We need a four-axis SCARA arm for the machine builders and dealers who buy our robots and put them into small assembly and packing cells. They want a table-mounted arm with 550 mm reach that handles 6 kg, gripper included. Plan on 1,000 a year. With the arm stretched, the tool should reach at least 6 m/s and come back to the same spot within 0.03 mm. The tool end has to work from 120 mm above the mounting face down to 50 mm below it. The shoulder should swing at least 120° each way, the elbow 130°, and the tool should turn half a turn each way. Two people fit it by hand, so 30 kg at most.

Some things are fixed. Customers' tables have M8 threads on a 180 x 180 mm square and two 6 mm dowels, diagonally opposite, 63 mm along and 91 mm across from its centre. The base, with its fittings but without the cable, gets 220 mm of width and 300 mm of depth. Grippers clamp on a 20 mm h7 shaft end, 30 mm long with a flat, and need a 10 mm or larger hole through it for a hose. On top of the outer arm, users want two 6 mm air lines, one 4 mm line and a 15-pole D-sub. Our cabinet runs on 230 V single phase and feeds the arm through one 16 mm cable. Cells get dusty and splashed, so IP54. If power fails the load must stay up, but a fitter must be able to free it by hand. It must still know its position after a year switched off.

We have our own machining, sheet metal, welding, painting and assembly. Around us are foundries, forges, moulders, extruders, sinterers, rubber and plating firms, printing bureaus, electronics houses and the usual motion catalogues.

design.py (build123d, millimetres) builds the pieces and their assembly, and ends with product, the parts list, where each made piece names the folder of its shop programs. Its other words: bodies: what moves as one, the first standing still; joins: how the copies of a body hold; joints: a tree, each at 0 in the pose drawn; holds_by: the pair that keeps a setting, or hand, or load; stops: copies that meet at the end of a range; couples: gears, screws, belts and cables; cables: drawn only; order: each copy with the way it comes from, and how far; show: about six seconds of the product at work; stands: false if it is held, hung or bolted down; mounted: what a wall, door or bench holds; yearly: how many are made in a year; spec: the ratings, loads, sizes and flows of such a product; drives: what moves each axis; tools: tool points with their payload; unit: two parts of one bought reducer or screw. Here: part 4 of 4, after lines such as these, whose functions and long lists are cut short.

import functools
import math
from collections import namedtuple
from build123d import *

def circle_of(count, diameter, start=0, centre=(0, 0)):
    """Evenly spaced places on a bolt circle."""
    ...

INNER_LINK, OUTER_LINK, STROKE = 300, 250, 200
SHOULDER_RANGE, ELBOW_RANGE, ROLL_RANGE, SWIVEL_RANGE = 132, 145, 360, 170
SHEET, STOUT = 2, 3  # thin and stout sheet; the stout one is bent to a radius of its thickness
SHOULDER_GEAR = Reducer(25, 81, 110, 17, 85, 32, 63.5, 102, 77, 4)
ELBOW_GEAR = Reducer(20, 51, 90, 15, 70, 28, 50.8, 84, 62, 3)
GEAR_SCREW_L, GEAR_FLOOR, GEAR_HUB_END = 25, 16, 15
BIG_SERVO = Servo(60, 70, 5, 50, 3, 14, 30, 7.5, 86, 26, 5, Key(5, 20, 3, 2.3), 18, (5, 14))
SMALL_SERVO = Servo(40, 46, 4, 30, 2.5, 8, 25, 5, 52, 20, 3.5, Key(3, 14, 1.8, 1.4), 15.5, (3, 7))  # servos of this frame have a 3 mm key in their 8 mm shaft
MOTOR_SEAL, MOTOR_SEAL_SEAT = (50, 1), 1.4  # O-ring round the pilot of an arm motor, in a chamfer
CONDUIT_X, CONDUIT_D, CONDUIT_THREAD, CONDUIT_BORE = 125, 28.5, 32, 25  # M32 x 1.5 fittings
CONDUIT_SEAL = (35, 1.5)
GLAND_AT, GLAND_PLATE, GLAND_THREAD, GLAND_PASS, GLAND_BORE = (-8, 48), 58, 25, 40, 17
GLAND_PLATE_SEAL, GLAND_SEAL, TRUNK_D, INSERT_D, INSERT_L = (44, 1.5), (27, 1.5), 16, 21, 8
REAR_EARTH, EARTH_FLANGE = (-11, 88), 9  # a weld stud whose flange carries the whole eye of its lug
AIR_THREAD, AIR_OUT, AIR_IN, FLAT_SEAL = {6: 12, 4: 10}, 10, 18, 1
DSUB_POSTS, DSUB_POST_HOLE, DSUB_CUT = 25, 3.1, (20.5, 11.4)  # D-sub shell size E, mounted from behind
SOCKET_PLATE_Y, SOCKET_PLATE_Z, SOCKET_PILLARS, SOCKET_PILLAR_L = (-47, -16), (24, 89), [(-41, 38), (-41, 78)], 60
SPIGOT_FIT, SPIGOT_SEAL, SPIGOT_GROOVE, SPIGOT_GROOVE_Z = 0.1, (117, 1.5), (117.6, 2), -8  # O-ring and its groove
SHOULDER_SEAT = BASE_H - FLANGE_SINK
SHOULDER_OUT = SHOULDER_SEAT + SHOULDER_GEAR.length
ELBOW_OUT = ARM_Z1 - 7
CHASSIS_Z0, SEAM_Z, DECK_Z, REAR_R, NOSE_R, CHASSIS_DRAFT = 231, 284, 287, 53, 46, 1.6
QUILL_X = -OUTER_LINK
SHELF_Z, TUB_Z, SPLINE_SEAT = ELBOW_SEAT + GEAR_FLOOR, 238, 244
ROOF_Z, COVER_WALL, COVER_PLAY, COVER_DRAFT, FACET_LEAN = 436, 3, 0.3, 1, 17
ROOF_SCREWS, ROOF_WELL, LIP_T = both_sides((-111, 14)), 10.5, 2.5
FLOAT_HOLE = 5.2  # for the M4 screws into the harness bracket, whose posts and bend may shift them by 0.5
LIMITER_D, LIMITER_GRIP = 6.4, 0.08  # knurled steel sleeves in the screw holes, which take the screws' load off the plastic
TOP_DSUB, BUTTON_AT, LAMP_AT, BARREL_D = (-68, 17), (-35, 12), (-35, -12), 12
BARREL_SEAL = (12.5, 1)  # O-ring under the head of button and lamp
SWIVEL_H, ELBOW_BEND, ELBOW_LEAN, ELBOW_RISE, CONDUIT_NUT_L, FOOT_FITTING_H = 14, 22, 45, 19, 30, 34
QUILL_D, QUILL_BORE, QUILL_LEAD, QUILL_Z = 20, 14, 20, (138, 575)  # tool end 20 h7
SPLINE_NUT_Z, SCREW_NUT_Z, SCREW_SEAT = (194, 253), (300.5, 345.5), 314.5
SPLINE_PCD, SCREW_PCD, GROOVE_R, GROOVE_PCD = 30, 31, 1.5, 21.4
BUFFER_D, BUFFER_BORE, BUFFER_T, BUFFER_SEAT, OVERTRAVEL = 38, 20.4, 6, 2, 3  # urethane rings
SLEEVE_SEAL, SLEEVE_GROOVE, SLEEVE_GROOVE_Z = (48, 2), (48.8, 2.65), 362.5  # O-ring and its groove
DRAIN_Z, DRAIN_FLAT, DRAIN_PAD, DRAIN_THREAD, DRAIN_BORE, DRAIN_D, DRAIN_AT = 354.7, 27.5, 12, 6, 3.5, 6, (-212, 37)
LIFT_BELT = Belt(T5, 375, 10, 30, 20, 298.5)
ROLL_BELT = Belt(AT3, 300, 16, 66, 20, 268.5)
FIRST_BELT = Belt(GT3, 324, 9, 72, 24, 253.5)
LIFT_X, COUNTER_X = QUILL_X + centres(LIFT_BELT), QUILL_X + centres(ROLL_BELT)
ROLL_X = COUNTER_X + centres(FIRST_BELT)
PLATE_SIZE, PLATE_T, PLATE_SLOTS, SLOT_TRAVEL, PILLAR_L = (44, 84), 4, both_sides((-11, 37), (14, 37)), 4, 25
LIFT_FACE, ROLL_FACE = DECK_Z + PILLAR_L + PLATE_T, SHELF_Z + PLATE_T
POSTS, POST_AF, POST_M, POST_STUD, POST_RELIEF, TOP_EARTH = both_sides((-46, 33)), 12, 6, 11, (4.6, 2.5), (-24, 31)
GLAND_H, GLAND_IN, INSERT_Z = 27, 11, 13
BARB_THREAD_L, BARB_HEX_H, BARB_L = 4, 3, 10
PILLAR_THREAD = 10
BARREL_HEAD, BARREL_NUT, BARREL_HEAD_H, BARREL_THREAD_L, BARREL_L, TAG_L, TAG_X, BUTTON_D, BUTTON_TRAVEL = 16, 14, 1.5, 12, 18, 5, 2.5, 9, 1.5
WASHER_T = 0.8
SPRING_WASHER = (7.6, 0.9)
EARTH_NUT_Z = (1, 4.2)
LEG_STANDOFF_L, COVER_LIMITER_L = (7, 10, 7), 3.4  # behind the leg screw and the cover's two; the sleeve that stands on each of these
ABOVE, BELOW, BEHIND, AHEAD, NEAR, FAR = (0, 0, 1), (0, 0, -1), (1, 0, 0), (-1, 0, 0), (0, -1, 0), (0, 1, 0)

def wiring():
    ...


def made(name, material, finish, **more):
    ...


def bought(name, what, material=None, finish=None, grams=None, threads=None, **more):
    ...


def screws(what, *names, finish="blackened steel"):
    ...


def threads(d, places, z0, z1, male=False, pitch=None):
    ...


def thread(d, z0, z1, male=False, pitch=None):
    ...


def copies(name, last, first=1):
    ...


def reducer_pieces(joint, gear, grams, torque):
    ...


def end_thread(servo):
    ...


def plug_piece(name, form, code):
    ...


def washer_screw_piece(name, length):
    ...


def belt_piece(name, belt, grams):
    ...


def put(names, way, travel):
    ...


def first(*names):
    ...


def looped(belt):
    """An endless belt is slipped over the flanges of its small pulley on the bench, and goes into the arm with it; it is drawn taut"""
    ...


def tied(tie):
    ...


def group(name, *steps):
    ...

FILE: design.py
def hinge(name, on_body, moves, x, z, **more):
    return {"name": name, "type": "hinge", "on": on_body, "moves": moves, "at": [x, 0, z], "axis": [0, 0, 1], **more}


def reducer(joint):
    return [f"{joint} {part}-1" for part in ("flexspline", "bearing ring", "circular spline", "wave generator")]


def arm_motor(k):
    return [f"Arm motor {part}-{k}" for part in ("stator", "rotor", "encoder")]


def quill_motor(k):
    return [f"Quill motor {part}-{k}" for part in ("stator", "brake", "encoder")]


def quill_rotor(k):
    return [f"{part}-{k}" for part in ("Quill motor rotor", "Pulley key", "Pulley washer", "Pulley screw")]


def quill_drive(k, pulley, belt):
    """A quill motor on its plate, with its pulley and its belt."""
    return [first(*quill_motor(k), f"Quill motor rotor-{k}"), put(f"Motor plate-{k}", BELOW, 30), put(copies("Quill motor screw", 4 * k, 4 * k - 3), ABOVE, 105), put(f"Pulley key-{k}", BEHIND, 10),
            put(pulley, BELOW, 25), put(f"Pulley washer-{k}", BELOW, 10), put(f"Pulley screw-{k}", BELOW, 15), looped(belt)]


def rotor_parts(k):
    return [f"{part}-{k}" for part in ("Arm motor rotor", "Motor key", "Generator washer", "Generator screw")]


WHITE, ALU, CASTING, STEEL, PIN_STEEL = "#f2f2f0 paint", "aluminium 6061-T6", "aluminium A356", "steel DC01", "alloy steel 42CrMo4"  # the castings are heat treated to T6
ARM_MOTOR = "AC servo motor 60 mm, 230 V 400 W, 1.27 N m, 6500 rpm at most, with shaft seal and absolute encoder"
QUILL_MOTOR = "AC servo motor 40 mm, 230 V 100 W, 0.32 N m, 6500 rpm at most, with keyed shaft, 24 V spring brake of 0.38 N m and absolute encoder"
COUNTER_BEARING = "deep groove ball bearing 6900-2Z/C3, 10 x 22 x 6, shielded, greased for life"  # both rings are pressed, which takes up part of the clearance
USER_SOCKET = "sealed D-sub socket, shell E, 15 poles, 24 V 1 A, IP67"
SPLINE_UNIT, SWIVEL = "rotary ball screw spline 20 x 20, hollow, 437 long, grooved for a circlip, with both nuts in their bearings", "swivel conduit elbow 45 deg, M32 x 1.5, for 28.5 conduit"
BUTTON, GLAND_UNIT = "panel push button 12 mm, momentary, flush, 2 A, IP65", "cable gland M25 x 1.5, nylon, for 13 to 17 cable, IP68"
PLUG_RATINGS = {"power": "motor power, 250 V 9 A", "encoder": "encoders, 30 V 1 A", "brake": "brakes, 30 V 2 A", "user": "15 signals, 30 V 1 A"}
# Each plug, and the socket that it sits in
PLUGGED = {"Straight plug": ["Arm motor stator-1", *copies("Power socket", 3)], "Straight encoder plug": ["Arm motor encoder-1"], "Straight brake plug": ["Brake socket-1"], "User plug": copies("User socket", 2),
           "Angle plug": ["Arm motor stator-2", *copies("Quill motor stator", 2)], "Angle encoder plug": ["Arm motor encoder-2", *copies("Quill motor encoder", 2)], "Angle brake plug": copies("Quill motor brake", 2)}
PANEL_SOCKET_COPIES, LIMITERS = [*copies("Power socket", 3), "Brake socket-1"], copies("Cover limiter", 2) + copies("Roof limiter", 2)
BRACKET_INSERTS = ["Earth stud-1", *copies("Tie plate stud", 2), *copies("Panel standoff", 4), *copies("Roof standoff", 2), *copies("Short standoff", 2), "Long standoff-1", *copies("Board standoff", 6, 5)]
ELBOW_AT, QUILL_AT = -INNER_LINK, QUILL_X - INNER_LINK


def swing(shoulder, elbow, roll, seconds):
    return {"move": {"shoulder": shoulder, "elbow": elbow, "swivel": -elbow, "roll": roll}, "seconds": seconds}


product = {
    "name": "Four-axis SCARA robot arm, 550 mm, 6 kg",
    "yearly": 1000,
    "pieces": {
        **made("Base", CASTING, WHITE), **made("Inner arm", CASTING, WHITE), **made("Chassis", CASTING, WHITE), **made("Cover", "PC-ABS V0", "#f6f6f4 plastic"),
        **made("Floor plate", STEEL, "zinc steel"), **made("Rear panel", STEEL, WHITE), **made("Gland plate", STEEL, "zinc steel"),
        **made("Floor gasket", "foam", "black foam"), **made("Rear gasket", "foam", "black foam"),  # closed-cell EPDM
        **bought("Roof gasket", "self-adhesive closed-cell EPDM foam strip 7 x 10, 375 long", "foam", "black foam", 4),
        **made("Battery tray", STEEL, "zinc steel"), **made("Battery board", "FR4", "green plastic"), **made("Brake board", "FR4", "green plastic"),
        **made("Shoulder flange", "steel C45", "blackened steel"), **made("Generator washer", "steel C45", "blackened steel"),
        **made("Base stop", PIN_STEEL, "zinc steel"), **made("Arm stop", PIN_STEEL, "blackened steel"), **made("Elbow stop", PIN_STEEL, "zinc steel"), **made("Chassis stop", PIN_STEEL, "zinc steel"),
        **made("Arm stop ring", "TPU", "dark grey rubber"), **made("Chassis stop ring", "TPU", "grey rubber"),  # 95 Shore A, as are the buffers
        **made("Shoulder cap", "aluminium 5052-H32", WHITE), **made("Elbow cap", "aluminium 5052-H32", WHITE), **made("Belly plate", "aluminium 5052-H32", WHITE),
        **made("Nut bracket", ALU, "aluminium"), **made("Nut guard", ALU, "black anodised"), **made("Collar", "steel C45", "blackened steel"), **made("Buffer", "TPU", "black rubber"),
        **made("Spline pulley", ALU, "aluminium"), **made("Screw pulley", ALU, "aluminium"), **made("Carrier", ALU, "aluminium"), **made("Countershaft", PIN_STEEL, "bright steel"),
        **made("Motor plate", "mild steel S235", "zinc steel"), **made("Harness bracket", "mild steel S235", "zinc steel"), **made("User panel", STEEL, WHITE),
        **made("Counter spacer", "steel C45", "blackened steel"), **made("Counter washer", "steel C45", "blackened steel"), **made("Pulley washer", "steel C45", "blackened steel"),
        **made("Tie plate", STEEL, "zinc steel"), **made("Socket plate", STEEL, "zinc steel"), **made("Turret sleeve", "ABS V0", "#f6f6f4 plastic"),
        **made("Post", "free-cutting steel 11SMnPb30", "zinc steel", threads=thread(POST_M, -POST_RELIEF[1], -POST_STUD, True)),
        **made("Tie hanger", STEEL, "zinc steel"), **made("Wiper", "felt", "grey felt"),
        **reducer_pieces("Shoulder", SHOULDER_GEAR, (130, 400, 490, 280), 63), **reducer_pieces("Elbow", ELBOW_GEAR, (90, 230, 310, 170), 25),
        **bought("Arm motor stator", ARM_MOTOR, "aluminium and electrical steel", "black paint", 950), **bought("Arm motor encoder", ARM_MOTOR, "PBT-GF30", "dark grey plastic", 90),
        **bought("Arm motor rotor", ARM_MOTOR, "steel", "bright steel", 360, end_thread(BIG_SERVO)),
        **bought("Quill motor stator", QUILL_MOTOR, "aluminium and electrical steel", "black paint", 340), **bought("Quill motor rotor", QUILL_MOTOR, "steel", "bright steel", 120, end_thread(SMALL_SERVO)),
        **bought("Quill motor brake", QUILL_MOTOR, "steel", "zinc steel", 210), **bought("Quill motor encoder", QUILL_MOTOR, "PBT-GF30", "dark grey plastic", 45),
        **bought("Quill", SPLINE_UNIT, "bearing steel", "chrome", 485), **bought("Nut bearing ring", SPLINE_UNIT, "bearing steel", "bright steel", 140),
        **bought("Spline nut", SPLINE_UNIT, "bearing steel", "bright steel", 330, threads(4, circle_of(4, SPLINE_PCD, 45), SPLINE_NUT_Z[1] - SPLINE_SEAT, SPLINE_NUT_Z[1] - SPLINE_SEAT - 8)),
        **bought("Screw nut", SPLINE_UNIT, "bearing steel", "bright steel", 300, threads(4, circle_of(4, SCREW_PCD, 45), SCREW_SEAT - SCREW_NUT_Z[0], SCREW_SEAT - SCREW_NUT_Z[0] - 8)),
        **belt_piece("Lift belt", LIFT_BELT, 9), **belt_piece("Roll belt", ROLL_BELT, 11), **belt_piece("First belt", FIRST_BELT, 7),
        **bought("Lift motor pulley", "timing pulley T5, zero backlash, 20 teeth, 10 mm belt, bore 8, keyway, flanged", ALU, "aluminium", 27),
        **bought("Roll motor pulley", "timing pulley 3GT, 24 teeth, 9 mm belt, bore 8, keyway, flanged", ALU, "aluminium", 14),
        **bought("Counter pinion", "timing pulley AT3, zero backlash, 20 teeth, 16 mm belt, bore 10, keyway, flanged", "steel C45", "blackened steel", 29),
        **bought("Counter wheel", "timing pulley 3GT, 72 teeth, 9 mm belt, bore 10, keyway", ALU, "aluminium", 60),
        **bought("Bearing outer ring", COUNTER_BEARING, "bearing steel", "bright steel", 6.5), **bought("Bearing inner ring", COUNTER_BEARING, "bearing steel", "bright steel", 3),
        **bought("Quill circlip", "shaft circlip DIN 471 20 x 1.2, groove 19 x 1.3", "spring steel", "blackened spring steel", 1.3, flexible=True),
        **bought("Bore circlip", "bore circlip DIN 472 22 x 1, groove 23 x 1.1", "spring steel", "blackened spring steel", 1, flexible=True),
        **bought("Motor key", "parallel key DIN6885 A 5 x 5 x 20, steel C45", "steel C45", "bright steel", 3.7),
        **bought("Counter key", "parallel key DIN6885 A 3 x 3 x 25, steel C45", "steel C45", "bright steel", 1.7),
        **bought("Pulley key", "parallel key DIN6885 A 3 x 3 x 14, steel C45", "steel C45", "bright steel", 0.9),
        **plug_piece("Straight plug", "straight", "power"), **plug_piece("Straight encoder plug", "straight", "encoder"), **plug_piece("Straight brake plug", "straight", "brake"), **plug_piece("User plug", "straight", "user"),
        **plug_piece("Angle plug", "angled", "power"), **plug_piece("Angle encoder plug", "angled", "encoder"), **plug_piece("Angle brake plug", "angled", "brake"),
        **{name: piece for code in ("power", "brake") for name, piece in bought(f"{code.title()} socket", f"snap-in panel socket, coded for {PLUG_RATINGS[code]}", "PA6-GF30 V0", "black plastic", 4).items()},
        **bought("Socket pillar", "hexagon standoff M4 x 60, female-female, 7 across flats, brass", "brass", "nickel", 20, thread(4, 0, PILLAR_THREAD) + thread(4, SOCKET_PILLAR_L, SOCKET_PILLAR_L - PILLAR_THREAD)),
        **bought("Cable tie", "nylon cable tie 4.8 x 200, 220 N, closed round the harness and its tie plate", "pa66", "natural white nylon", 1.45),
        **bought("Loop tie", "nylon cable tie 4.8 x 160, 220 N, closed round the leads and their hanger", "pa66", "natural white nylon", 1.2),
        **bought("Conduit foot", "straight conduit fitting M32 x 1.5, for 28.5 conduit", "PA6", "black plastic", 38, thread(CONDUIT_THREAD, 0, -12, True, 1.5)),
        **bought("Swivel base", SWIVEL, "PA6", "black plastic", 18, thread(CONDUIT_THREAD, 0, -11, True, 1.5)), **bought("Swivel elbow", SWIVEL, "PA6", "black plastic", 44),
        **bought("Swivel nut", "hex lock nut M32x1.5", "PA6", "black plastic", 4, thread(CONDUIT_THREAD, 0, 6, pitch=1.5)),
        **bought("Gland", GLAND_UNIT, "PA6", "light grey plastic", 19, thread(GLAND_THREAD, 0, -GLAND_IN, True, 1.5)),
        **bought("Gland nut", "hex lock nut M25x1.5", "PA6", "light grey plastic", 3, thread(GLAND_THREAD, 0, 6, pitch=1.5)),
        **{name: piece for tube, m in AIR_THREAD.items() for name, piece in (
            bought(f"Air fitting {tube}", f"push-in bulkhead union for {tube} mm tube, M{m} x 1, 10 bar", "brass", "nickel", m + 2, thread(m, FLAT_SEAL, 4 - AIR_IN, True, 1))
            | bought(f"Air seal {tube}", f"flat sealing ring for M{m}", "rubber NBR", "black rubber", 0.1)
            | bought(f"Air nut {tube}", f"hex lock nut M{m}x1", "brass", "nickel", 1, thread(m, 0, 3, pitch=1))
            | bought(f"Air plug {tube}", f"blanking plug for {tube} mm push-in fittings", "PP", "white plastic", 0.6)).items()},
        **bought("User socket", USER_SOCKET, "zinc", "nickel", 16, threads(3, circle_of(2, DSUB_POSTS), 0, -4)), **bought("User socket seal", USER_SOCKET, "silicone", "black rubber", 0.2),
        **bought("Gland insert", GLAND_UNIT, "rubber NBR", "black rubber", 1), **bought("Sleeve seal", "ORING %gx%g" % SLEEVE_SEAL, "rubber NBR"),
        **bought("Seam seal", "closed-cell EPDM sponge cord 2 mm, endless, 790 long", "foam", "black foam", 1.3),
        **bought("Drain barb", "hose barb fitting M6, for 6 x 4 tube, straight, brass", "brass", "nickel", 2, thread(DRAIN_THREAD, 0, -BARB_THREAD_L, True)),
        **bought("Cover limiter", f"knurled compression limiter, bore {FLOAT_HOLE}, {LIMITER_D} x {COVER_LIMITER_L}", "stainless steel 304", "stainless steel", 0.3),
        **bought("Roof limiter", f"knurled compression limiter, bore {FLOAT_HOLE}, {LIMITER_D} x {LIP_T}", "stainless steel 304", "stainless steel", 0.2),
        **bought("Conduit seal", "ORING %gx%g" % CONDUIT_SEAL, "rubber NBR"), **bought("Gland seal", "ORING %gx%g" % GLAND_SEAL, "rubber NBR"),
        **bought("Gland plate seal", "ORING %gx%g" % GLAND_PLATE_SEAL, "rubber NBR"), **bought("Arm motor seal", "ORING %gx%g" % MOTOR_SEAL, "rubber NBR"),
        **bought("Jack post", "D-sub jack post M3", "brass", "nickel", 0.7, thread(3, 0, -5, True) + thread(3, 4, 1)),
        **bought("Pillar", f"hexagon standoff M4 x {PILLAR_L}, male-female, 7 across flats, steel", "steel", "zinc steel", 8, thread(4, 0, -8, True) + thread(4, PILLAR_L, PILLAR_L - PILLAR_THREAD)),
        **bought("Brake button body", BUTTON, "stainless steel 304", "stainless steel", 5, thread(BARREL_D, 0, -BARREL_THREAD_L, True, 0.75)),
        **bought("Brake button", BUTTON, "stainless steel 304", "stainless steel", 0.8),
        **bought("Brake button nut", BUTTON, "nickel brass", "nickel", 1.1, thread(BARREL_D, -SHEET, -SHEET - 3, pitch=0.75)),
        **bought("Status lamp", "panel indicator lamp 12 mm, LED, 24 V DC, amber, IP67", "PC", "#f0c890 plastic", 3, thread(BARREL_D, 0, -BARREL_THREAD_L, True, 1)),
        **bought("Lamp nut", "hex lock nut M12x1", "brass", "nickel", 1.1, thread(BARREL_D, 0, 3, pitch=1)), **bought("Barrel seal", "ORING %gx%g" % BARREL_SEAL, "rubber NBR"),
        **bought("Cell holder", "battery holder for 4 separate AA cells, 3.6 V, with a plus lead to each and a common minus", "ABS", "black plastic", 20),
        **bought("Cell", "lithium thionyl chloride cell ER14505, AA, 3.6 V 2.4 Ah, not rechargeable", "steel", "purple plastic", 19),
        **bought("Earth lug", "ring terminal M4, 1.5 mm2, bare", "copper", "tin", 1),
        **bought("Earth screw", "socket cap screw M4 x 12 with captive spring and plain washer, class 8.8, zinc plated", "steel, class 8.8", "zinc steel", 2.7, thread(4, 0, WASHER_T + SPRING_WASHER[1] - 12, True)),
        **bought("Earth nut", "hex nut M4 with captive conical spring washer, class 8, zinc plated", "steel, class 8", "zinc steel", 1.1, thread(4, *EARTH_NUT_Z)),
        **bought("Flange seal", "ORING %gx%g" % SPIGOT_SEAL, "rubber NBR"), **bought("Flange dowel", "ISO2338 5x16"), **bought("Earth stud", "STUD M4x10"),
        **bought("Bracket dowel", "ISO2338 4x12"), **bought("Tie plate stud", "STUD M4x12"),
        **bought("Stud nut", "serrated flange nut M4, class 8, zinc plated", "steel, class 8", "zinc steel", 1.5, thread(4, 0, 4.6)),
        **bought("Clinch nut", "blind self-clinching nut M4, for a 5.4 hole", "steel", "zinc steel", 1.5, thread(4, -0.9, 7)),
        **bought("Weld stud", "weld stud M4 x 10, ISO 13918 PT, steel 4.8, copper plated", "mild steel S235", "copper plated steel", 0.9, thread(4, 2, 10, True)),
        **bought("Earth weld stud", f"earthing weld stud M4 x 10 with {EARTH_FLANGE} mm contact flange, steel 4.8, copper plated", "mild steel S235", "copper plated steel", 1.3, thread(4, 1.5, 10, True)),
        **bought("Panel standoff", "STANDOFF M3x10"), **bought("Roof standoff", "STANDOFF M4x6"),
        **bought("Board standoff", "STANDOFF M3x6"), **bought("Short standoff", "STANDOFF M4x7"), **bought("Long standoff", "STANDOFF M4x10"),
        # Socket cap screws are of class 12.9. Screws and the drain barb take medium threadlocker, which also seals their threads.
        # The cover's four screws and the cell holder's two go in dry, for threadlocker would crack the plastic; so do the earth screws.
        **washer_screw_piece("Carrier screw", 16), **washer_screw_piece("Plate screw", 12),
        **screws("ISO10642 M4x12", "Post screw"), **screws("ISO10642 M3x8", "Floor screw", "Cap screw", "Belly screw", finish="stainless steel"), **screws("ISO10642 M3x6", "Holder screw"), **screws("ISO10642 M3x8", "Pulley screw"),
        **screws("ISO7380 M4x10", "Panel screw", "Gland plate screw", "Cover screw", finish="stainless steel"), **screws("ISO7380 M4x12", "Leg screw", finish="stainless steel"),
        **screws("ISO7380 M4x8", "Roof screw", "Grease plug", finish="stainless steel"), **screws("ISO7380 M3x6", "Board screw"), **screws("ISO7380 M3x8", "User panel screw", finish="stainless steel"),
        **screws("ISO4762 M6x16", "Flange screw"), **screws("ISO4762 M5x16", "Arm motor screw", "Generator screw"),
        **screws("ISO4762 M4x25", "Shoulder ring screw", "Shoulder output screw"), **screws("ISO4762 M3x25", "Elbow ring screw", "Elbow output screw"), **screws("ISO4762 M3x20", "Guard screw"),
        **screws("ISO4762 M4x16", "Spline ring screw", "Spline pulley screw", "Bracket screw"), **screws("ISO4762 M4x14", "Screw pulley screw"),
        **screws("ISO4762 M4x12", "Screw ring screw", "Collar screw", "Counter screw"), **screws("ISO4762 M4x10", "Quill motor screw", "Tie plate screw", "Socket plate screw"),
    },
    "bodies": {
        "frame": ["Base-1"],
        "shoulder rotor": [*rotor_parts(1), "Shoulder wave generator-1"],
        "inner arm": ["Inner arm-1", "Shoulder circular spline-1", "Shoulder output seal-1", *copies("Shoulder output screw", 16), "Shoulder cap-1", "Elbow cap-1", *copies("Cap screw", 6),
                      "Belly plate-1", *copies("Belly screw", 5), "Arm stop-1", "Arm stop ring-1", "Elbow stop-1", "Elbow circular spline-1", "Elbow output seal-1", *copies("Elbow output screw", 16)],
        "outer arm": ["Chassis-1", "Elbow flexspline-1", "Elbow bearing ring-1", "Elbow seat seal-1", *copies("Elbow ring screw", 12), "Arm motor stator-2", "Arm motor encoder-2", "Arm motor seal-2", *copies("Arm motor screw", 8, 5),
                      *copies("Chassis stop", 2), *copies("Chassis stop ring", 2), "Grease plug-1", *copies("Nut bearing ring", 2), *copies("Spline ring screw", 6), *copies("Screw ring screw", 6),
                      "Nut bracket-1", *copies("Bracket screw", 4), *copies("Bracket dowel", 2), "Sleeve seal-1", "Drain barb-1", "Nut guard-1", *copies("Guard screw", 3), *copies("Buffer", 2), *copies("Wiper", 2), "Lift belt-1", "Roll belt-1", "First belt-1",
                      "Carrier-1", *copies("Carrier screw", 4), *copies("Bore circlip", 2), *copies("Bearing outer ring", 2), *copies("Motor plate", 2), *copies("Pillar", 4), *copies("Plate screw", 8),
                      *quill_motor(1), *quill_motor(2), *copies("Quill motor screw", 8), *copies("Angle plug", 3), *copies("Angle encoder plug", 3), *copies("Angle brake plug", 2), "User plug-2",
                      *copies("Post", 2), "Harness bracket-1", *copies("Post screw", 2), *BRACKET_INSERTS, "Leg screw-1", *copies("Stud nut", 4, 3), "Earth lug-5", "Earth nut-2", "Tie hanger-1", "Loop tie-1",
                      "Brake board-1", *copies("Board screw", 6, 5), "Cover-1", "Seam seal-1", "Turret sleeve-1", *LIMITERS, *copies("Cover screw", 2), *copies("Roof screw", 2),
                      "Roof gasket-1", "User panel-1", *copies("User panel screw", 4),
                      *[name for part in ("Air fitting", "Air seal", "Air nut", "Air plug") for name in (f"{part} 6-3", f"{part} 6-4", f"{part} 4-2")], "User socket-2", "User socket seal-2", *copies("Jack post", 4, 3),
                      "Brake button body-1", "Brake button nut-1", "Status lamp-1", "Lamp nut-1", *copies("Barrel seal", 2), "Swivel base-1", "Conduit seal-2", "Swivel nut-1"],
        "elbow rotor": [*rotor_parts(2), "Elbow wave generator-1"],
        "spline nut": ["Spline nut-1", "Spline pulley-1", *copies("Spline pulley screw", 4)],
        "quill": ["Quill-1", *copies("Collar", 2), *copies("Collar screw", 2), "Quill circlip-1"],
        "screw nut": ["Screw nut-1", "Screw pulley-1", *copies("Screw pulley screw", 4)],
        "lift rotor": [*quill_rotor(1), "Lift motor pulley-1"],
        "countershaft": ["Countershaft-1", "Counter key-1", "Counter pinion-1", "Counter wheel-1", "Counter spacer-1", "Counter washer-1", "Counter screw-1", *copies("Bearing inner ring", 2)],
        "roll rotor": [*quill_rotor(2), "Roll motor pulley-1"],
        "swivel": ["Swivel elbow-1"],
        "brake button": ["Brake button-1"],
    },
    "joins": [
        ["Flange dowel-1", "Base-1", "press"], *[[name, "Chassis-1", "press"] for name in copies("Bracket dowel", 2)],
        # Clinch nuts, studs and standoffs hold by the sheet that flows into their undercut; their shanks are drawn plain
        *[[name, "Rear panel-1", "press"] for name in copies("Clinch nut", 4)], *[[name, "Rear panel-1", "weld"] for name in [*copies("Weld stud", 4), "Earth weld stud-1"]],
        *[[name, "Battery tray-1", "press"] for name in copies("Board standoff", 4)],
        *[[name, "Harness bracket-1", "press"] for name in BRACKET_INSERTS],
        ["Roof gasket-1", "Harness bracket-1", "glue"], ["Turret sleeve-1", "Cover-1", "glue"], *[[name, "Cover-1", "press"] for name in LIMITERS],
        *[[name, "Socket plate-1", "snap"] for name in PANEL_SOCKET_COPIES], ["Cable tie-1", "Tie plate-1", "tie"], ["Loop tie-1", "Tie hanger-1", "tie"],
        *[[name, "Base-1", "press"] for name in copies("Base stop", 2)], *[[name, "Inner arm-1", "press"] for name in ("Arm stop-1", "Elbow stop-1")], *[[name, "Chassis-1", "press"] for name in copies("Chassis stop", 2)],
        ["Arm stop ring-1", "Arm stop-1", "press"], *[[f"Chassis stop ring-{k}", f"Chassis stop-{k}", "press"] for k in (1, 2)], ["Buffer-1", "Nut guard-1", "press"], ["Buffer-2", "Nut bracket-1", "press"],
        *[[name, "Cell holder-1", "press"] for name in copies("Cell", 4)],  # held by the holder's spring contacts and side clips
        *[[f"Air plug {k}", f"Air fitting {k}", "press"] for k in ("6-1", "6-2", "6-3", "6-4", "4-1", "4-2")],  # held by the fitting's collet
        *[[f"Motor key-{k}", f"Arm motor rotor-{k}", "press"] for k in (1, 2)], *[[f"Pulley key-{k}", f"Quill motor rotor-{k}", "press"] for k in (1, 2)], ["Counter key-1", "Countershaft-1", "press"],
        *[[name, "Carrier-1", "snap"] for name in copies("Bore circlip", 2)], ["Quill circlip-1", "Quill-1", "snap"],
        # The seats are N7 and the shaft is k5; the shaft is drawn at its nominal size
        *[[f"Bearing outer ring-{k}", "Carrier-1", "press"] for k in (1, 2)], *[[f"Bearing inner ring-{k}", "Countershaft-1", "press"] for k in (1, 2)],
        *[[f"Collar-{k}", "Quill-1", "clamp"] for k in (1, 2)],
        # Each plug locks with a latch of its own
        *[[f"{plug}-{k + 1}", part, "press"] for plug, parts in PLUGGED.items() for k, part in enumerate(parts)],
    ],

    # The stops meet at 134 degrees at the shoulder and 147.9 at the elbow. The controller brakes each axis before its limit; the rings take an overrun at teaching speed, and the drives' peak torque.
    # By calculation, pins and seats hold the estimated 40 kN of a runaway, with at most 169 MPa on the castings, which yield at 185. Pins and rings are then renewed, and the reducer is inspected.
    # The controller works the lift over its 200 stroke, 3 short of each buffer. It also keeps the folded arm out of the base and the conduit, and the quill out of the table.
    "joints": [
        hinge("shoulder", "frame", "inner arm", 0, SHOULDER_OUT, range=[-SHOULDER_RANGE, SHOULDER_RANGE]),
        hinge("elbow", "inner arm", "outer arm", ELBOW_AT, ELBOW_OUT, range=[-ELBOW_RANGE, ELBOW_RANGE]),
        hinge("roll", "outer arm", "spline nut", QUILL_AT, SPLINE_SEAT, range=[-ROLL_RANGE, ROLL_RANGE]),
        {"name": "lift", "type": "slide", "on": "spline nut", "moves": "quill", "at": [QUILL_AT, 0, SPLINE_SEAT], "axis": [0, 0, 1], "range": [-STROKE - OVERTRAVEL, OVERTRAVEL]},
        hinge("shoulder rotor", "frame", "shoulder rotor", 0, SHOULDER_SEAT - GEAR_FLOOR),
        hinge("elbow rotor", "outer arm", "elbow rotor", ELBOW_AT, SHELF_Z),
        hinge("screw nut", "outer arm", "screw nut", QUILL_AT, SCREW_SEAT),
        hinge("lift rotor", "outer arm", "lift rotor", ELBOW_AT + LIFT_X, LIFT_FACE),
        hinge("countershaft", "outer arm", "countershaft", ELBOW_AT + COUNTER_X, DECK_Z),
        hinge("roll rotor", "outer arm", "roll rotor", ELBOW_AT + ROLL_X, ROLL_FACE),
        hinge("swivel", "outer arm", "swivel", ELBOW_AT, ROOF_Z + SWIVEL_H / 2, range=[-SWIVEL_RANGE, SWIVEL_RANGE], holds_by="load"),  # it turns freely, and the conduit keeps it pointing at its foot
        {"name": "brake release", "type": "slide", "on": "outer arm", "moves": "brake button", "at": [ELBOW_AT + BUTTON_AT[0], BUTTON_AT[1], ROOF_Z + BARREL_HEAD_H], "axis": [0, 0, -1],
         "range": [0, BUTTON_TRAVEL], "holds_by": ["Brake button-1", "Brake button body-1"]},
    ],
    "stops": [{"joint": "lift", "at": OVERTRAVEL, "between": ["Collar-1", "Buffer-1"]}, {"joint": "lift", "at": -STROKE - OVERTRAVEL, "between": ["Collar-2", "Buffer-2"]}],
    "couples": [
        {"follows": "shoulder rotor", "drive": "shoulder", "ratio": SHOULDER_GEAR.ratio, "between": ["Shoulder wave generator-1", "Shoulder circular spline-1"], "unit": True},
        {"follows": "elbow rotor", "drive": "elbow", "ratio": -ELBOW_GEAR.ratio, "between": ["Elbow wave generator-1", "Elbow flexspline-1"], "unit": True},
        # The screw nut also turns with the roll, degree for degree, or the quill would climb its thread; a couple has one drive only
        {"follows": "screw nut", "drive": "lift", "ratio": -360 / QUILL_LEAD, "between": ["Screw nut-1", "Quill-1"], "unit": True},
        {"follows": "lift rotor", "drive": "screw nut", "between": ["Lift motor pulley-1", "Screw pulley-1"], "belt": "Lift belt-1"},
        {"follows": "countershaft", "drive": "roll", "between": ["Counter pinion-1", "Spline pulley-1"], "belt": "Roll belt-1"},
        {"follows": "roll rotor", "drive": "countershaft", "between": ["Roll motor pulley-1", "Counter wheel-1"], "belt": "First belt-1"},
    ],
    # The arm's two drives run up to their reducers' top input speeds in grease, 5600 and 6500 rpm, which gives 7.3 m/s at the quill
    "drives": [
        {"joint": "shoulder", "by": ["Arm motor stator-1", "Arm motor rotor-1"], "rated": 63, "peak": 137, "speed": 414, "brake": False},
        {"joint": "elbow", "by": ["Arm motor stator-2", "Arm motor rotor-2"], "rated": 25, "peak": 56, "speed": 764, "brake": False},
        {"joint": "lift", "by": ["Quill motor stator-1", "Quill motor rotor-1"], "rated": 130, "peak": 390, "speed": 1100, "brake": True, "with": "roll"},
        {"joint": "roll", "by": ["Quill motor stator-2", "Quill motor rotor-2"], "rated": 3, "peak": 9, "speed": 2000, "brake": True},  # unbraked, the load would spiral down through the held screw nut
    ],
    "tools": [{"on": "Quill-1", "at": [QUILL_AT, 0, QUILL_Z[0]], "payload_kg": 6}],
    # Everything is fed from the control cabinet (230 V single phase), which holds the mains breaker and a fuse for each rail. Its one hybrid cable enters by the gland and ends in plugs and sockets:
    #   shoulder motor: a servo drive, 230 V, limited to 2.25 A, 4.9 A peak, which is the reducer's 63 and 137 N m; 4 x 0.5 mm2, screened, with the motor's earth, to its power plug
    #   elbow motor: a servo drive, 230 V, limited to 1.4 A, 3.2 A peak, which is the reducer's 25 and 56 N m; the same lead, by way of the socket plate.
    #     The controller slows the shoulder as far as the payload asks, so that the elbow is never driven back with more.
    #   lift and roll motor: one servo drive each, 230 V, 1.1 A, 3.3 A peak; the same lead, by way of the socket plate
    #   5 V, 0.4 A and the encoders' data: to J5 of the battery board; J1 to J4 feed the four encoder plugs, and the screens run through the board, which earths them
    #   3.6 V, 0.4 mA from four lithium cells: J6 of the battery board, each cell through its own diode, then a fuse and a resistor, to the encoders
    #   24 V, 0.7 A, brake output (a relay contact with no diode) and lamp output: by way of the socket plate to J1 of the brake board;
    #     J2 to the lift's brake and J5 to the roll's (0.3 A each), J3 to their release button, J4 to the lamp.
    #     A 24 V, 1.2 Ah battery unit comes with the arm; in a power cut it feeds the release button's wire, and nothing else
    #   user signals, 24 V, 1 A: rear socket to top socket
    #   earth, 1.5 mm2: to the first terminal on the base's beam; from the second to the harness bracket's stud, and from the third to the rear panel's. Each lug lies alone on bare metal.
    #   the two-channel stop button at the cabinet brakes all four drives on their ramps and then cuts them and the brake output (stop category 1); without mains, each drive shorts its motor
    # The harness is of thin-walled robot leads, rated for 360 degrees of twist a metre each way and bends of 7.5 diameters. They are greased, fill 39% of the fittings' bore, and are held only at their two ties.
    # The twist of shoulder and elbow together spreads over the 0.9 m between these; the lay evens out the leads' lengths to 13 at most, and the loop's slack takes that up.
    # A lead of several cores is drawn as one cable, and the plugs on the boards' headers are left out
    # The first cable is the conduit: it is corrugated and hangs free between its fittings, but is drawn smooth and led by the inner arm
    # The blue cables are tubes: three for air, which join the rear fittings to the top ones, and the drain of the turret's well
    "cables": wiring(),
    "order": [
        first("Base-1"), put(copies("Base stop", 2), ABOVE, 45), put("Flange dowel-1", ABOVE, 20),
        group("shoulder motor", first(*arm_motor(1)), put("Motor key-1", BEHIND, 20), put("Arm motor seal-1", ABOVE, 35)),
        group("shoulder gear", first(*reducer("Shoulder")), put("Shoulder seat seal-1", BELOW, 30), put("Shoulder output seal-1", ABOVE, 10)),
        group("shoulder drive", first("Shoulder flange-1"), put("Flange seal-1", BELOW, 30), put("@shoulder motor", BELOW, 50), put(copies("Arm motor screw", 4), BELOW, 130), put("@shoulder gear", ABOVE, 60),
              put(copies("Shoulder ring screw", 12), ABOVE, 45), put("Generator washer-1", ABOVE, 30), put("Generator screw-1", ABOVE, 40)),
        put("@shoulder drive", ABOVE, 160), put(copies("Flange screw", 8), ABOVE, 30),
        group("tray", first("Battery tray-1"), put(copies("Board standoff", 4), FAR, 15), put("Battery board-1", NEAR, 30), put(copies("Board screw", 4), NEAR, 15)),
        group("gland", first("Gland-1", "Gland insert-1"), put("Gland seal-1", AHEAD, 20), put("Gland plate-1", AHEAD, 20), put("Gland nut-1", AHEAD, 20), put("Gland plate seal-1", AHEAD, 15)),
        group("socket plate", first("Socket plate-1"), put(PANEL_SOCKET_COPIES, AHEAD, 15)),
        group("rear socket", first("User socket-1", "User socket seal-1")),
        group("rear panel", first("Rear panel-1"), put([*copies("Weld stud", 4), "Earth weld stud-1"], AHEAD, 15), put(copies("Clinch nut", 4), AHEAD, 10), put("@gland", BEHIND, 20), put(copies("Gland plate screw", 4), BEHIND, 15),
              put("Earth lug-4", AHEAD, 15), put("Earth nut-1", AHEAD, 15),
              put(["Air seal 6-1", "Air seal 6-2", "Air seal 4-1"], BEHIND, 10), put(["Air fitting 6-1", "Air fitting 6-2", "Air fitting 4-1"], BEHIND, 25),
              put("Air nut 6-1", AHEAD, 25), put("Air nut 6-2", AHEAD, 25), put("Air nut 4-1", AHEAD, 25), put("@rear socket", AHEAD, 20), put(copies("Jack post", 2), BEHIND, 10),
              put("@tray", AHEAD, 20), put(copies("Stud nut", 2), AHEAD, 10), put("Cell holder-1", NEAR, 20), put(copies("Holder screw", 2), NEAR, 25), put(copies("Cell", 4), NEAR, 25),
              put(copies("Socket pillar", 2), AHEAD, 15), put("@socket plate", AHEAD, 15), put(copies("Socket plate screw", 2), AHEAD, 15),
              put([*copies("Straight plug", 4, 2), "Straight brake plug-1", "User plug-1"], AHEAD, 10)),
        group("elbow motor", first(*arm_motor(2)), put("Motor key-2", AHEAD, 20), put("Arm motor seal-2", BELOW, 35)),
        group("elbow gear", first(*reducer("Elbow")), put("Elbow seat seal-1", ABOVE, 30), put("Elbow output seal-1", BELOW, 10)),
        group("countershaft", first("Carrier-1"), put("Bore circlip-1", BELOW, 15), put("Bore circlip-2", ABOVE, 15),
              put(["Bearing outer ring-1", "Bearing inner ring-1"], BELOW, 15), put("Counter spacer-1", ABOVE, 20), put(["Bearing outer ring-2", "Bearing inner ring-2"], ABOVE, 15),
              put("Countershaft-1", ABOVE, 60), put("Counter key-1", BEHIND, 10), put("Counter pinion-1", BELOW, 40), looped("Roll belt-1"),
              put("Counter wheel-1", BELOW, 20), put("Counter washer-1", BELOW, 10), put("Counter screw-1", BELOW, 20)),
        group("roll motor", *quill_drive(2, "Roll motor pulley-1", "First belt-1")),
        group("lift motor", *quill_drive(1, "Lift motor pulley-1", "Lift belt-1")),
        group("lower buffer", first("Buffer-1"), put("Wiper-1", ABOVE, 10)), group("upper buffer", first("Buffer-2"), put("Wiper-2", BELOW, 10)),
        # Each nut comes off the quill onto a transfer sleeve, which keeps its balls in until the quill pushes it out again
        group("screw nut", first("Nut bracket-1"), put("Drain barb-1", BEHIND, 10), put("Sleeve seal-1", ABOVE, 10), put("@upper buffer", ABOVE, 25), put(["Nut bearing ring-2", "Screw nut-1"], BELOW, 65),
              put(copies("Screw ring screw", 6), BELOW, 35), put("Screw pulley-1", BELOW, 25), put(copies("Screw pulley screw", 4), BELOW, 25)),
        group("guard", first("Nut guard-1"), put("@lower buffer", BELOW, 15)),
        group("cover", first("Cover-1"), put("Turret sleeve-1", BELOW, 150), put(copies("Cover limiter", 2), BEHIND, 10), put(copies("Roof limiter", 2), ABOVE, 10)),
        # The harness is built in from the arm's end. On the bench it is drawn through its conduit, the swivel on the user panel and the bracket's hatch, and its earth lug is fixed; its base end stays free.
        group("harness bracket", first("Harness bracket-1"), put(copies("Panel standoff", 4) + copies("Roof standoff", 2), BELOW, 15), put([*copies("Short standoff", 2), "Long standoff-1"], AHEAD, 15),
              put(["Earth stud-1", *copies("Tie plate stud", 2)], ABOVE, 15), put("Earth lug-5", BELOW, 15), put("Earth nut-2", BELOW, 15), put("Tie hanger-1", BELOW, 15), put(copies("Stud nut", 4, 3), BELOW, 15),
              put(copies("Board standoff", 6, 5), BEHIND, 15), put("Brake board-1", AHEAD, 10), put(copies("Board screw", 6, 5), AHEAD, 15)),
        group("swivel", first("Swivel base-1", "Swivel elbow-1"), put("Conduit seal-2", BELOW, 20)),
        group("top socket", first("User socket-2", "User socket seal-2")),
        group("user panel", first("User panel-1"), put("@swivel", ABOVE, 20), put("Swivel nut-1", BELOW, 15), put(["Air seal 6-3", "Air seal 6-4", "Air seal 4-2"], ABOVE, 10),
              put(copies("Barrel seal", 2), ABOVE, 10), put(["Brake button body-1", "Brake button-1"], ABOVE, 30), put("Brake button nut-1", BELOW, 25), put("Status lamp-1", ABOVE, 30), put("Lamp nut-1", BELOW, 25),
              put("Air fitting 6-4", ABOVE, 25), put("Air nut 6-4", BELOW, 25), put("Air fitting 6-3", ABOVE, 25), put("Air nut 6-3", BELOW, 25), put("Air fitting 4-2", ABOVE, 25), put("Air nut 4-2", BELOW, 25),
              put("@top socket", BELOW, 20), put(copies("Jack post", 4, 3), ABOVE, 10), put("User plug-2", BELOW, 10)),
        group("outer arm", first("Chassis-1"), put(copies("Chassis stop", 2), BELOW, 40), put(copies("Chassis stop ring", 2), BELOW, 10), put("Grease plug-1", BEHIND, 15), put(copies("Bracket dowel", 2), ABOVE, 10),
              put("@elbow motor", ABOVE, 70), put(copies("Arm motor screw", 8, 5), ABOVE, 130), put("@elbow gear", BELOW, 50), put(copies("Elbow ring screw", 12), BELOW, 45),
              put("Generator washer-2", BELOW, 30), put("Generator screw-2", BELOW, 40),
              put(["Nut bearing ring-1", "Spline nut-1"], ABOVE, 105), put(copies("Spline ring screw", 6), ABOVE, 65), put("Spline pulley-1", ABOVE, 45), put(copies("Spline pulley screw", 4), ABOVE, 50),
              # The plain large pulleys go down into the belts. Carrier and plates are then drawn back with a spring gauge and locked, in this order: the roll belt to 150 N a span, the first belt to 42, the lift belt to 35
              put("@roll motor", ABOVE, 140), put("@countershaft", ABOVE, 55), put(copies("Carrier screw", 4), ABOVE, 25), put(copies("Plate screw", 8, 5), ABOVE, 40),
              put(copies("Pillar", 4), ABOVE, 15), put("@lift motor", ABOVE, 50), put("@screw nut", ABOVE, 30),
              put("Quill-1", BELOW, 400), put(copies("Bracket screw", 4), ABOVE, 45), put(copies("Plate screw", 4), ABOVE, 25),
              put("@guard", BELOW, 90), put(copies("Guard screw", 3), BELOW, 30), put("Collar-1", BELOW, 50), put("Collar screw-1", NEAR, 25),
              put(copies("Post", 2), ABOVE, 35), put("@harness bracket", ABOVE, 165), put(copies("Post screw", 2), ABOVE, 15), put("Leg screw-1", BEHIND, 20),
              put("Roof gasket-1", ABOVE, 15), put("@user panel", ABOVE, 30), put(copies("User panel screw", 4), ABOVE, 15),
              *[{"put": [plug], "path": [[-7, 0, 0], [0, 0, rise], [30, 0, 0], [0, -80, 0]]} for plug, rise in (("Angle plug-1", 43), ("Angle encoder plug-1", 21))],  # over the motor's tail
              put(copies("Angle plug", 3, 2) + copies("Angle encoder plug", 3, 2) + copies("Angle brake plug", 2), FAR, 10),
              tied("Loop tie-1"), put("Seam seal-1", ABOVE, 10),
              # The harness's free end is passed up through the cover's roof, and the cover slid down the conduit
              {"put": ["@cover"], "path": [[0, 0, 28.5], [10, 0, 10], [0, 0, 260]]}, put(copies("Cover screw", 2), BEHIND, 15), put(copies("Roof screw", 2), ABOVE, 15),
              put("Collar-2", ABOVE, 25), put("Quill circlip-1", ABOVE, 10), put("Collar screw-2", AHEAD, 25)),
        group("arms", first("Inner arm-1"), put("Arm stop-1", BELOW, 50), put("Elbow stop-1", ABOVE, 40), put("Arm stop ring-1", BELOW, 15), put("Belly plate-1", BELOW, 20), put(copies("Belly screw", 5), BELOW, 15),
              put("@outer arm", ABOVE, 20), put(copies("Elbow output screw", 16), BELOW, 60), put("Elbow cap-1", BELOW, 10), put(copies("Cap screw", 6, 4), BELOW, 15)),
        put("@arms", ABOVE, 40), put(copies("Shoulder output screw", 16), ABOVE, 60), put("Shoulder cap-1", ABOVE, 10), put(copies("Cap screw", 3), ABOVE, 15),
        # The base end goes in last: the foot is screwed in empty, the plugs pass it one by one ahead of the tubes, and the conduit is pushed into its cap. The rear panel takes the plugs while it stands 100 out.
        group("conduit foot", first("Conduit foot-1"), put("Conduit seal-1", BELOW, 20)),
        put("@conduit foot", ABOVE, 30), put("Tie plate-1", BELOW, 145), put(copies("Tie plate screw", 2), BELOW, 150), tied("Cable tie-1"),
        put("Rear gasket-1", BEHIND, 10), put("@rear panel", BEHIND, 110), put(copies("Panel screw", 6), BEHIND, 15),
        put(["Straight plug-1", "Straight encoder plug-1"], BEHIND, 15), put(copies("Earth lug", 3), BELOW, 130), put(copies("Earth screw", 3), BELOW, 140),
        put("Floor gasket-1", BELOW, 10), put("Floor plate-1", BELOW, 10), put(copies("Floor screw", 6), BELOW, 15),
        put(["Air plug 6-1", "Air plug 6-2", "Air plug 4-1"], BEHIND, 20), put(["Air plug 6-3", "Air plug 6-4", "Air plug 4-2"], ABOVE, 20),
    ],
    "show": [
        swing(25, 60, 90, 1), {"move": {"lift": -125}, "seconds": 0.5}, {"move": {"lift": 0}, "seconds": 0.5},
        swing(-35, -90, -180, 1.6), {"move": {"lift": -125}, "seconds": 0.5}, {"move": {"roll": -90}, "seconds": 0.4}, {"move": {"lift": 0}, "seconds": 0.5}, swing(0, 0, 0, 1.2),
    ],
    "stands": False,
    "mounted": ["Base-1"],
    # IP54: the base has gaskets; in the outer arm the seam, the roof and all that stands in the user panel have seals, the turret ends in a drained well, and a felt wiper closes round the quill above and below
    "spec": {"grams": 26000, "volts": 230, "watts": 1000, "ip": 54, "loads": [{"on": "Quill-1", "newtons": 60, "way": [0, 0, -1], "at": [QUILL_AT, 0, QUILL_Z[0]]}]},
}
